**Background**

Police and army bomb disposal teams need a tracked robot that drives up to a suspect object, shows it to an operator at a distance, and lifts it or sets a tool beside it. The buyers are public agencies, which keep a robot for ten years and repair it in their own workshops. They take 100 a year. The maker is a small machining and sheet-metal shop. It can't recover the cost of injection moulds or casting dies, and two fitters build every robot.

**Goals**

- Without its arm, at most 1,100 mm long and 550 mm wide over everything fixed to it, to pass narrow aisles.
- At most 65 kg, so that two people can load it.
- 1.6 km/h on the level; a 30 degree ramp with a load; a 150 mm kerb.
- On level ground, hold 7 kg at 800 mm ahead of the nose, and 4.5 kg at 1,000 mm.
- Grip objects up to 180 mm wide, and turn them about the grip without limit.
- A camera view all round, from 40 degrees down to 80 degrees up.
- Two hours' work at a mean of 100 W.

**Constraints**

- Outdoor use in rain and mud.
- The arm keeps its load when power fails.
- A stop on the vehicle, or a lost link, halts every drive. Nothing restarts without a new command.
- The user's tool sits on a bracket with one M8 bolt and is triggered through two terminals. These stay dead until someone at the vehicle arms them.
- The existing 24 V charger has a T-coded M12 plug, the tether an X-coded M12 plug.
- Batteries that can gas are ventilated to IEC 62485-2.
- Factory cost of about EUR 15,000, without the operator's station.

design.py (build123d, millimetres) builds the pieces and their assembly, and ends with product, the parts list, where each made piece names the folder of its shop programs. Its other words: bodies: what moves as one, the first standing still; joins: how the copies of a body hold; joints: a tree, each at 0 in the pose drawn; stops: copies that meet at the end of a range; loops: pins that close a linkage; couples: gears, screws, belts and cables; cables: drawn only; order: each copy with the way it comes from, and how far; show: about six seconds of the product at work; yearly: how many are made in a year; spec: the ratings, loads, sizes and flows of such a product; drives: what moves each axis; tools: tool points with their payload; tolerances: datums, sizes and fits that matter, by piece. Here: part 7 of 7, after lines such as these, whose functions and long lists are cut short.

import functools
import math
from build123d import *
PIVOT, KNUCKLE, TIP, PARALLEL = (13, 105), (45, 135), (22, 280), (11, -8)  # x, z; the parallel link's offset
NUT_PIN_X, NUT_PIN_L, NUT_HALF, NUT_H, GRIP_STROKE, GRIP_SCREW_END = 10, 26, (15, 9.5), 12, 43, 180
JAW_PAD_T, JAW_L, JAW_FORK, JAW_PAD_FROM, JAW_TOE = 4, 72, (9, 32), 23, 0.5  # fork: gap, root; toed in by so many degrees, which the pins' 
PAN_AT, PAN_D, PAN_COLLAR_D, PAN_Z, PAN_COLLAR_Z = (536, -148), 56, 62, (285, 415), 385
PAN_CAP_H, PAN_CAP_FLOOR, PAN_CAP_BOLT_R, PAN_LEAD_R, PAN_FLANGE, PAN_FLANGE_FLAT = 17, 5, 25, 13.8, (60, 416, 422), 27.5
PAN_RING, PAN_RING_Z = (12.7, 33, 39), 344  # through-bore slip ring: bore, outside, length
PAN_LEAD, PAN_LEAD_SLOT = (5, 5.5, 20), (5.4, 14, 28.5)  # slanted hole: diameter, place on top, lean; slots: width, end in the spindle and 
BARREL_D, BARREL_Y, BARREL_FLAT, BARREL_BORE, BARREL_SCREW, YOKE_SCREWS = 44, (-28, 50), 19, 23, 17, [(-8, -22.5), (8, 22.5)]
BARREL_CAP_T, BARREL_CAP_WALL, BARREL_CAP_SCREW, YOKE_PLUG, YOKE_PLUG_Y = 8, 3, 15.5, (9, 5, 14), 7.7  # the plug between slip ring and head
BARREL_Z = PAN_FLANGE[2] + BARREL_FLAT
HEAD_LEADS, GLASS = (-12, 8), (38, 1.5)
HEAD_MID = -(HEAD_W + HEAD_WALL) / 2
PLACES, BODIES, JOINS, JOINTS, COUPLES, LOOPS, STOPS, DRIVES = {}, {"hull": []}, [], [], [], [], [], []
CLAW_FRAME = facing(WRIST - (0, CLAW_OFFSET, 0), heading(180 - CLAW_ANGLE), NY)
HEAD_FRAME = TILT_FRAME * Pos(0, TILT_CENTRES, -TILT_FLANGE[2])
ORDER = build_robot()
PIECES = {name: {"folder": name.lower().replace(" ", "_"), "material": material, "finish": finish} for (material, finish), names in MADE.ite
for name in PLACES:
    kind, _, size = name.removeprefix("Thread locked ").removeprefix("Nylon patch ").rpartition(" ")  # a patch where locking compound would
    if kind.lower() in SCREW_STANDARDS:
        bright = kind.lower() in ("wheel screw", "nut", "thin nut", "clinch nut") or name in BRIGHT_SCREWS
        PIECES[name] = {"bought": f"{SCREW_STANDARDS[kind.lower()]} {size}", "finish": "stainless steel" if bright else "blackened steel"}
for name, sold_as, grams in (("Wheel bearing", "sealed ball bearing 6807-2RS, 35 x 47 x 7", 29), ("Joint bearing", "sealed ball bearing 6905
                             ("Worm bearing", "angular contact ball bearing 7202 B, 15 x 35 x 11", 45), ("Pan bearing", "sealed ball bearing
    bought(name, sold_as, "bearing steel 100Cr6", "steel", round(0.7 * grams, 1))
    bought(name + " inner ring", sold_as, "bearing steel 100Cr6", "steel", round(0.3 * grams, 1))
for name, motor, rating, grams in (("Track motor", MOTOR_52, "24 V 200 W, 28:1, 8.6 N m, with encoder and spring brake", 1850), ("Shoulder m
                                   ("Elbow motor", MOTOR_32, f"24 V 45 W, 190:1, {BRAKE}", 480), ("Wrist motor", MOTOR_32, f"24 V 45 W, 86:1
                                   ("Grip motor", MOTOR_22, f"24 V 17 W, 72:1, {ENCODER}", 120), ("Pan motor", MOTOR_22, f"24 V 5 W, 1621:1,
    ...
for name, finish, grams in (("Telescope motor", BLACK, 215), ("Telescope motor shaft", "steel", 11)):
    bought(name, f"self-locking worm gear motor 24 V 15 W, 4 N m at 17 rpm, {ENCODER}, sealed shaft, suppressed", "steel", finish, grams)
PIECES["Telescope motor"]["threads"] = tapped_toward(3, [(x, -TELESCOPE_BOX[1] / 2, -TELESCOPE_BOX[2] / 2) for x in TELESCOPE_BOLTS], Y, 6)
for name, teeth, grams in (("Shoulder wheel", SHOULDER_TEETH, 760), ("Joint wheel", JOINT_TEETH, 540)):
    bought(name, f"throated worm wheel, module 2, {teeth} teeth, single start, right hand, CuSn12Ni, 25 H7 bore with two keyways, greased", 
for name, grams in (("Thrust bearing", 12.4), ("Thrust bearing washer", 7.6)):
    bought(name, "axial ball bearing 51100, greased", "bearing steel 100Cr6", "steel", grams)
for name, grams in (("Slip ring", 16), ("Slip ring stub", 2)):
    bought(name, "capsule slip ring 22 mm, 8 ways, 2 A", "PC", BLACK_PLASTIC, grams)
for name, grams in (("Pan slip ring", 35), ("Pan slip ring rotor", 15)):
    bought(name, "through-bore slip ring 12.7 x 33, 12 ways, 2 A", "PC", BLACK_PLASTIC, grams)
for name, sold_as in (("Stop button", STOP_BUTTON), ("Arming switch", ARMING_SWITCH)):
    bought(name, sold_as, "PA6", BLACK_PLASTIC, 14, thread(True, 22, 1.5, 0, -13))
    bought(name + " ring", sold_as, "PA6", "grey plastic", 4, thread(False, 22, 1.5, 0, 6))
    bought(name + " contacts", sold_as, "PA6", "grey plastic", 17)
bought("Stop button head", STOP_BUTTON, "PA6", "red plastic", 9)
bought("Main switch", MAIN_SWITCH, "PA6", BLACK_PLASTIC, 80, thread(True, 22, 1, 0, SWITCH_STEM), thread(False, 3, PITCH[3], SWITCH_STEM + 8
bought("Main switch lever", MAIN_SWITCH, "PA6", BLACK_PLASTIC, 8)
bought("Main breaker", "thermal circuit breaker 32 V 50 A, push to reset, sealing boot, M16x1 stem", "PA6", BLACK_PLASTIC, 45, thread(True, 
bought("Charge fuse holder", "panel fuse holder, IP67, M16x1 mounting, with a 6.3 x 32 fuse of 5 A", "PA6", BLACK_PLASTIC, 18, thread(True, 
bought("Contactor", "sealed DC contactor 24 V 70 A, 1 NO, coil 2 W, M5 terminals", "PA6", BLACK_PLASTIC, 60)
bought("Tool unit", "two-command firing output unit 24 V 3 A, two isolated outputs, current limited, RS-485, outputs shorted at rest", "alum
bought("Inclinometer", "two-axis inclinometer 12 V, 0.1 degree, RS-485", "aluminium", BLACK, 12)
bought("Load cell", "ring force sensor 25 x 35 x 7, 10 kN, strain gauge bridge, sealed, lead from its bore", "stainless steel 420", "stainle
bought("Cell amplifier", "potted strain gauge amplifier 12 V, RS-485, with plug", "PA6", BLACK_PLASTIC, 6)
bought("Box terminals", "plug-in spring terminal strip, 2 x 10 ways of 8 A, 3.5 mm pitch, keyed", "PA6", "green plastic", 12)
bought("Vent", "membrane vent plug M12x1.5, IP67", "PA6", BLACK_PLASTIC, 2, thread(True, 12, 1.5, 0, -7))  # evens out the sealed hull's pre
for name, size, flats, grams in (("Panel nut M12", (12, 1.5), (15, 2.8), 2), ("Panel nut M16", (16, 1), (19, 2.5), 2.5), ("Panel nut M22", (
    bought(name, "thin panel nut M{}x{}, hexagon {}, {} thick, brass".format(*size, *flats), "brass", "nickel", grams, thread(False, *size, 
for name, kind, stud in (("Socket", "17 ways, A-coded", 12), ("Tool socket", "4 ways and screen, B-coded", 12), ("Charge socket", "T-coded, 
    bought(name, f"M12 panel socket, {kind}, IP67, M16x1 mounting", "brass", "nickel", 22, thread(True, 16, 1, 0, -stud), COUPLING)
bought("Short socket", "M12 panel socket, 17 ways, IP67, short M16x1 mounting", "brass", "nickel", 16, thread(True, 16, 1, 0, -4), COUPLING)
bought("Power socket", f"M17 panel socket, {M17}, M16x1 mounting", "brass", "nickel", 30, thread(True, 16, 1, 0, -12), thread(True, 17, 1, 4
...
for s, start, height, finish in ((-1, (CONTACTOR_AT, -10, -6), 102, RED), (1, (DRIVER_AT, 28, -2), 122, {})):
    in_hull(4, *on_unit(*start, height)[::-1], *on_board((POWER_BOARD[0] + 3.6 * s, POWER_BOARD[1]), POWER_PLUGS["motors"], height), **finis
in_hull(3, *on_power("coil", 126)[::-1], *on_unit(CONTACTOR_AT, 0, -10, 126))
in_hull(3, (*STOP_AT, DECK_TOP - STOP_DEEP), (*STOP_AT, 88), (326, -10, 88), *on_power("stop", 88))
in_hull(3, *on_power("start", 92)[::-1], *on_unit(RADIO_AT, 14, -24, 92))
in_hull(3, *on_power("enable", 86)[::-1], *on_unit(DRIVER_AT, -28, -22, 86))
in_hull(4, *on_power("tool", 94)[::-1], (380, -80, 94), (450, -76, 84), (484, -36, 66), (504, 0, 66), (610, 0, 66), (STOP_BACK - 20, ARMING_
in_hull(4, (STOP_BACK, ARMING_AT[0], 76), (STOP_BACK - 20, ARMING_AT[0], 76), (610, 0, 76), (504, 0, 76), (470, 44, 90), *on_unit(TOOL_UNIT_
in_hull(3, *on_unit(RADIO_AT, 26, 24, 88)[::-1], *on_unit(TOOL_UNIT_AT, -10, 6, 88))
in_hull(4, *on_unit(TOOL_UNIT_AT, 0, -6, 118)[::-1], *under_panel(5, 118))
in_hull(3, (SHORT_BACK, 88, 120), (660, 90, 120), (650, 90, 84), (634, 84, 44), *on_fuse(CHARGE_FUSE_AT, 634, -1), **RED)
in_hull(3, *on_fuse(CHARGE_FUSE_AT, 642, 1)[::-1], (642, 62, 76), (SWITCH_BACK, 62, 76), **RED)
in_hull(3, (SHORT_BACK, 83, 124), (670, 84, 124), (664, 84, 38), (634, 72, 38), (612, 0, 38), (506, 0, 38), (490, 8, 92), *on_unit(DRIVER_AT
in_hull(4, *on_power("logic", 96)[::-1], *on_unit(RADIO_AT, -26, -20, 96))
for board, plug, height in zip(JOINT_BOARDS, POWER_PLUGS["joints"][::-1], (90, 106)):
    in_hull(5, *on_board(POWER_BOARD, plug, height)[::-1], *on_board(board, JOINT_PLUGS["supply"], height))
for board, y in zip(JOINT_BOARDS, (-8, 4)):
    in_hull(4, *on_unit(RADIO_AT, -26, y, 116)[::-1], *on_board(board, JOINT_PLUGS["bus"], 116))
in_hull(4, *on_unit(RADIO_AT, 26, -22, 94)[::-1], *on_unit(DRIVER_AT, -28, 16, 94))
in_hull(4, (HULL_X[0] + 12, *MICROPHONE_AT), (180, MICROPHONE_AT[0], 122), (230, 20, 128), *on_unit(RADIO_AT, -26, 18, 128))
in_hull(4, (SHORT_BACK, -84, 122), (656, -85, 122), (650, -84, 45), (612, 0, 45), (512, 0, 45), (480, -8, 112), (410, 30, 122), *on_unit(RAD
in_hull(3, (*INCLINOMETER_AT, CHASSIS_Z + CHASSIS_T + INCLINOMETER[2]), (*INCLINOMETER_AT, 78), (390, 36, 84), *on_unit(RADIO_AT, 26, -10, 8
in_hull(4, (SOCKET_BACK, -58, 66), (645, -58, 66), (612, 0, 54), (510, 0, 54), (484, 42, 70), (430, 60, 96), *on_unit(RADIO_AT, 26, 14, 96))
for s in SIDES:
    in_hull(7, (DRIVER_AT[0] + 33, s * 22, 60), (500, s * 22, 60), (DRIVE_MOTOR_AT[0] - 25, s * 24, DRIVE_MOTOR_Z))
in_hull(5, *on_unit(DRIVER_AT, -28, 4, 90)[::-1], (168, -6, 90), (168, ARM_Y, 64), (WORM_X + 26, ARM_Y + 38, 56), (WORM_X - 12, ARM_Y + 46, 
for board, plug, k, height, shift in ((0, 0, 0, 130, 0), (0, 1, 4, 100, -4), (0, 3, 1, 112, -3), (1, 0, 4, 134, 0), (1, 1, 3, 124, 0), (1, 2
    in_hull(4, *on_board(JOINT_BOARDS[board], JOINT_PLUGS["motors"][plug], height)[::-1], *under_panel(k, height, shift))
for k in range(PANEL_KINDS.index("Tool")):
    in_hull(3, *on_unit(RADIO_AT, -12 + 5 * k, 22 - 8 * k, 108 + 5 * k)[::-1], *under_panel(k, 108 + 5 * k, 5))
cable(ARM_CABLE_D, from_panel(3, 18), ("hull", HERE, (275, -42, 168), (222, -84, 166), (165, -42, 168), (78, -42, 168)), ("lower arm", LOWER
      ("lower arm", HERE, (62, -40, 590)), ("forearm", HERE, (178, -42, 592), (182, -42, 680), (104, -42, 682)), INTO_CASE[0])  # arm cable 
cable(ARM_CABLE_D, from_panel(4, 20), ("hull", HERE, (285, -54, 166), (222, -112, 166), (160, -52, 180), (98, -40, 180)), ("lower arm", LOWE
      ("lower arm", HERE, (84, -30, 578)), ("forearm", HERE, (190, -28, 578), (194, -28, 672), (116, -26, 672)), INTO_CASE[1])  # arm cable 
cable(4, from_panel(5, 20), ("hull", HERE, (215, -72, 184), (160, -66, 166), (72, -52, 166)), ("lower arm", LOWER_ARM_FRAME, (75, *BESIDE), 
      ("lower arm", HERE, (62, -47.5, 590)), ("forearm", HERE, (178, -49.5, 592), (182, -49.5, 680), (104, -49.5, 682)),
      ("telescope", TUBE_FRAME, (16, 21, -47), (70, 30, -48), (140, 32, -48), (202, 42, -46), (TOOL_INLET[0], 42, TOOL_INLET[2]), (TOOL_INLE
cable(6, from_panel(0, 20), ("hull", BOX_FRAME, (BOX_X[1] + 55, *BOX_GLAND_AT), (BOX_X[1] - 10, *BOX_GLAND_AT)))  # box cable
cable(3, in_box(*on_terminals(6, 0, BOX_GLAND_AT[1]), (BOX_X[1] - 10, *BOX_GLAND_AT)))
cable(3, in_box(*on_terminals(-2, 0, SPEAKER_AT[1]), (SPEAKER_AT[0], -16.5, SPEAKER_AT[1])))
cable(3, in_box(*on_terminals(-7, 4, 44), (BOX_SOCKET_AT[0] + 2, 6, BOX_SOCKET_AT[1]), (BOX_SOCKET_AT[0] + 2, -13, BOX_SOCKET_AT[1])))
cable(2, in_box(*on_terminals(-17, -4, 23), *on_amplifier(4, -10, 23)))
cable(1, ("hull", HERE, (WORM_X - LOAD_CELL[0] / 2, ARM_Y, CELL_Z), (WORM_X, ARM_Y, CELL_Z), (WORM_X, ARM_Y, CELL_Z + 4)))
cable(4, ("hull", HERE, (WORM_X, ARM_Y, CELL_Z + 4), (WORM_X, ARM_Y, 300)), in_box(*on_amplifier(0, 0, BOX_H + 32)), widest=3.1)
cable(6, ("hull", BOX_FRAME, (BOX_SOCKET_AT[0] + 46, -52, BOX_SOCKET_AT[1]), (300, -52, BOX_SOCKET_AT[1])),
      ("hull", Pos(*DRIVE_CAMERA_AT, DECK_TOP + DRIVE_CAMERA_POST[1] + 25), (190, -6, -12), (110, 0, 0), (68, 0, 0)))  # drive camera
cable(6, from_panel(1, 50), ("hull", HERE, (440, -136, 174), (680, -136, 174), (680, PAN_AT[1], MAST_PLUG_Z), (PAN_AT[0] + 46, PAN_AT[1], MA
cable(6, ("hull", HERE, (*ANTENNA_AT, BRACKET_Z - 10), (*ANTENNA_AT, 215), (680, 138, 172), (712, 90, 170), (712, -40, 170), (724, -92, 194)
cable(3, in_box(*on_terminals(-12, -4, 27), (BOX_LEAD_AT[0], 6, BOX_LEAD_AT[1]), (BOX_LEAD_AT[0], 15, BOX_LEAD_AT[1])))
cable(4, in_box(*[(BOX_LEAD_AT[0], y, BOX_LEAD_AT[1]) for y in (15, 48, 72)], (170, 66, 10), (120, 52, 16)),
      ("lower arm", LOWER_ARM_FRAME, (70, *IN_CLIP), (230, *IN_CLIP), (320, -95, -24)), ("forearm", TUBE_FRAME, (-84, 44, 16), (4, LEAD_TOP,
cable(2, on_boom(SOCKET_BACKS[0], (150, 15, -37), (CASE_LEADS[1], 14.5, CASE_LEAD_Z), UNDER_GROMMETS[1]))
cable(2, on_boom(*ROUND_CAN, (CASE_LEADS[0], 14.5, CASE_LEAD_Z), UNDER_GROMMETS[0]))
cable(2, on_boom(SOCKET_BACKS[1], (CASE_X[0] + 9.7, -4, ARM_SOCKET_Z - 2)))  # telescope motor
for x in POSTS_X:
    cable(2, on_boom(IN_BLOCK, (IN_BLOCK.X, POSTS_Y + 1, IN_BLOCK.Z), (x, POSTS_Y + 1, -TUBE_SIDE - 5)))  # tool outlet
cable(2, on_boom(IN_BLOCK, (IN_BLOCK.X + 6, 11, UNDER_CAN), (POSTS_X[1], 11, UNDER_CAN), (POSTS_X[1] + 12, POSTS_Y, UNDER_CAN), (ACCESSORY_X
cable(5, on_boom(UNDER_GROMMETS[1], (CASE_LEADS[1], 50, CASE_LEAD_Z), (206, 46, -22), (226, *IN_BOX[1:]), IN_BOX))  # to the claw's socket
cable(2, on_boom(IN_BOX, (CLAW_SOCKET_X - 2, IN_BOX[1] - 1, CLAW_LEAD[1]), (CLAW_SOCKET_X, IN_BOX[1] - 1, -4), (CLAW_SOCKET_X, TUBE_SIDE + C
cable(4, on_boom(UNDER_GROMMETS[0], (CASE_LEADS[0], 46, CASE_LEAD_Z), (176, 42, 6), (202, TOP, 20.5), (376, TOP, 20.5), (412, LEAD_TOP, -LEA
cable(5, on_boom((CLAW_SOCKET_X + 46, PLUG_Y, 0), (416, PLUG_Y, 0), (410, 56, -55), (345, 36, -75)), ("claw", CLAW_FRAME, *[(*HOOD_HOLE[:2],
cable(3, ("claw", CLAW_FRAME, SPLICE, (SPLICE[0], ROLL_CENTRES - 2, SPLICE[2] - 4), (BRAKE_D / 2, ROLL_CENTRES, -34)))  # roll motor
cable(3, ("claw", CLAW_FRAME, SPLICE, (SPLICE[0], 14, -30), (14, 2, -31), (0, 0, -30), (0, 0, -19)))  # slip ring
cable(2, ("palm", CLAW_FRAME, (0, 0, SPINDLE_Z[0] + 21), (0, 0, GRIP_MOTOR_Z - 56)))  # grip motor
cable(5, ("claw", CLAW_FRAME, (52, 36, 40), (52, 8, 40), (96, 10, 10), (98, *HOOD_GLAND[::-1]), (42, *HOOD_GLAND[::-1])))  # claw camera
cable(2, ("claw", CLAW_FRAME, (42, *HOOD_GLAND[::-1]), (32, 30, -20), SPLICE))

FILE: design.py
# in the mast
PAN_FRAME, SLOT_Z, RING_TOP = Pos(*PAN_AT, 0), PAN_FLANGE[2] + 2.5, PAN_RING_Z + PAN_RING[2]
in_slant = lambda z: (0, PAN_LEAD[1] + (z - PAN_FLANGE[2]) * math.tan(math.radians(PAN_LEAD[2])), z)

IN_BARREL = (0, BARREL_Y[1] - BARREL_CAP_WALL - YOKE_PLUG[2], BARREL_Z + YOKE_PLUG_Y)  # the yoke's plug
IN_CAP = PAN_Z[0] - PAN_CAP_H + PAN_CAP_FLOOR
cable(2, ("hull", PAN_FRAME, (0, 0, IN_CAP - 1), (0, 0, IN_CAP + 5.5), (PAN_LEAD_R, 0, IN_CAP + 5.5), (PAN_LEAD_R, 0, PAN_RING_Z)))
cable(3, ("pan head", PAN_FRAME, in_slant(RING_TOP), in_slant(SLOT_Z), (0, 22, SLOT_Z), (0, 26, BARREL_Z), IN_BARREL), widest=3.3)
cable(2, ("pan head", PAN_FRAME, IN_BARREL, (0, 22, BARREL_Z)))  # tilt motor
cable(4, ("pan head", PAN_FRAME, (0, IN_BARREL[1], BARREL_Z + 4), (0, IN_BARREL[1] + 6, BARREL_Z), (0, BARREL_Y[1] + 24, BARREL_Z), (70, BARREL_Y[1] + 14, BARREL_Z + 20)), ("camera head", HEAD_FRAME, (92, HEAD_LEADS[0], HEAD_MID), (30, HEAD_LEADS[0], HEAD_MID)), widest=4.5)  # zoom camera
cable(4, ("camera head", HEAD_FRAME, (30, HEAD_LEADS[1], HEAD_MID), (68, HEAD_LEADS[1], HEAD_MID), (68, 50, HEAD_MID), (48, 50, HEAD_MID)), widest=4)  # lamp

product = {
    "name": "Tracked bomb disposal robot",
    "yearly": 100,
    "pieces": PIECES,
    "bodies": BODIES,
    "joins": JOINS,
    "joints": JOINTS,  # shoulder, elbow, wrist, tilt and telescope end on metal stops; the grip ends where its pads meet; pan and roll are endless
    "stops": STOPS,
    "loops": LOOPS,
    "couples": COUPLES,
    "drives": DRIVES,
    # With the arm level and the telescope in, the jaws are 910 mm ahead of the nose: the robot tips there at 10.3 kg; with the telescope out, at 7.7 kg.
    # The load cell over the shoulder's worm gives the arm's forward moment, with the brake on or off, the inclinometer the slope, and the encoders the pose.
    "tools": [{"on": "Jaw-1", "at": list((CLAW_FRAME * Pos(JAW_PAD_T + 1, 8, TIP[1] + 45)).position), "payload_kg": 7}],
    # Rails: battery, 24 V, 2 x 12 V 12 Ah in series, through the 50 A breaker and the main switch, in 6 mm2 leads.
    #   Charging, from the T-coded rear socket through its 5 A fuse to the battery's side of the main switch.
    #   Logic, through its own 3 A fuse ahead of the contactor: 12 V 2 A from the power board's converter (radio unit, cameras, speaker: 17 W),
    #     and 24 V for the lamp and for the joint boards' controllers and their 5 V encoders, which so stay awake after a stop.
    # Stop: a self-holding relay on the power board feeds the contactor's coil. The stop button, a lost link or the main switch drops it, and it stays off
    #   when they come back, until the operator gives a new start pulse. Its second contact is the enable line, which switches off the motor driver's
    #   bridges and brake outputs and the joint boards' brakes and large bridges, and tells their controllers and the radio unit.
    # Motor driver: the track motors (16 A peak) and the shoulder (5 A peak), each with brake and encoder, one cable each.
    # Joint boards: four bridges each, limited to 3.6, 1.4, 1.4 and 0.15 A, each with RS-422 clock and data pairs for an SSI encoder; the first two have a brake output,
    #   and the first reports its current and its faults.
    #   Board 1: elbow (box cable, then its own lead), telescope (arm cable 2), spare, pan (mast cable).
    #   Board 2: wrist (arm cable 2), claw roll and grip (arm cable 1, claw cable; the grip through its 2 A slip ring), tilt (mast cable, pan slip ring).
    #   The encoders' pairs are twisted and screened. Those on one cable share their supply, and roll and grip their clock: arm cable 2 uses 16 ways, the others 17.
    # Tool unit: fires the binding posts or the accessory socket on two separate commands, and shorts them otherwise; it is dead without the key or after a stop.
    #   Its two screened pairs have a socket, a cable and a block of their own, which no live core enters.
    # Radio unit: RS-485 to the drivers, the inclinometer (own lead) and the load cell's amplifier (box cable); zoom camera and lamp (mast cable), claw camera (arm cable 1),
    #   drive camera and speaker (box cable), microphone, antenna and tether (own leads).
    # The drives' peaks are those current limits. The worms are reckoned at 45 %; spring brakes hold them and the roll, and the gearboxes' drag the balanced camera.
    "cables": CABLES,
    "order": ORDER,
    "show": [{"move": {"left track": 360, "right track": 360, "pan": 30, "tilt": -20}, "seconds": 1.1},
             {"move": {"shoulder": 30, "elbow": 18, "wrist": 15, "grip": -GRIP_STROKE, "pan": 0}, "seconds": 1.5},
             {"move": {"telescope": 100}, "seconds": 0.8},
             {"move": {"grip": -8}, "seconds": 0.7},
             {"move": {"shoulder": -10, "elbow": 0, "wrist": -10, "telescope": 0, "claw roll": 90, "tilt": 10, "left track": 0, "right track": 0}, "seconds": 2}],
    "tolerances": {"together": [["Claw housing", "Gear cover"]]},
    "spec": {"grams": 55000, "volts": 24, "watts": 100, "run_hours": 2, "use": "vehicle, outdoor"},
}
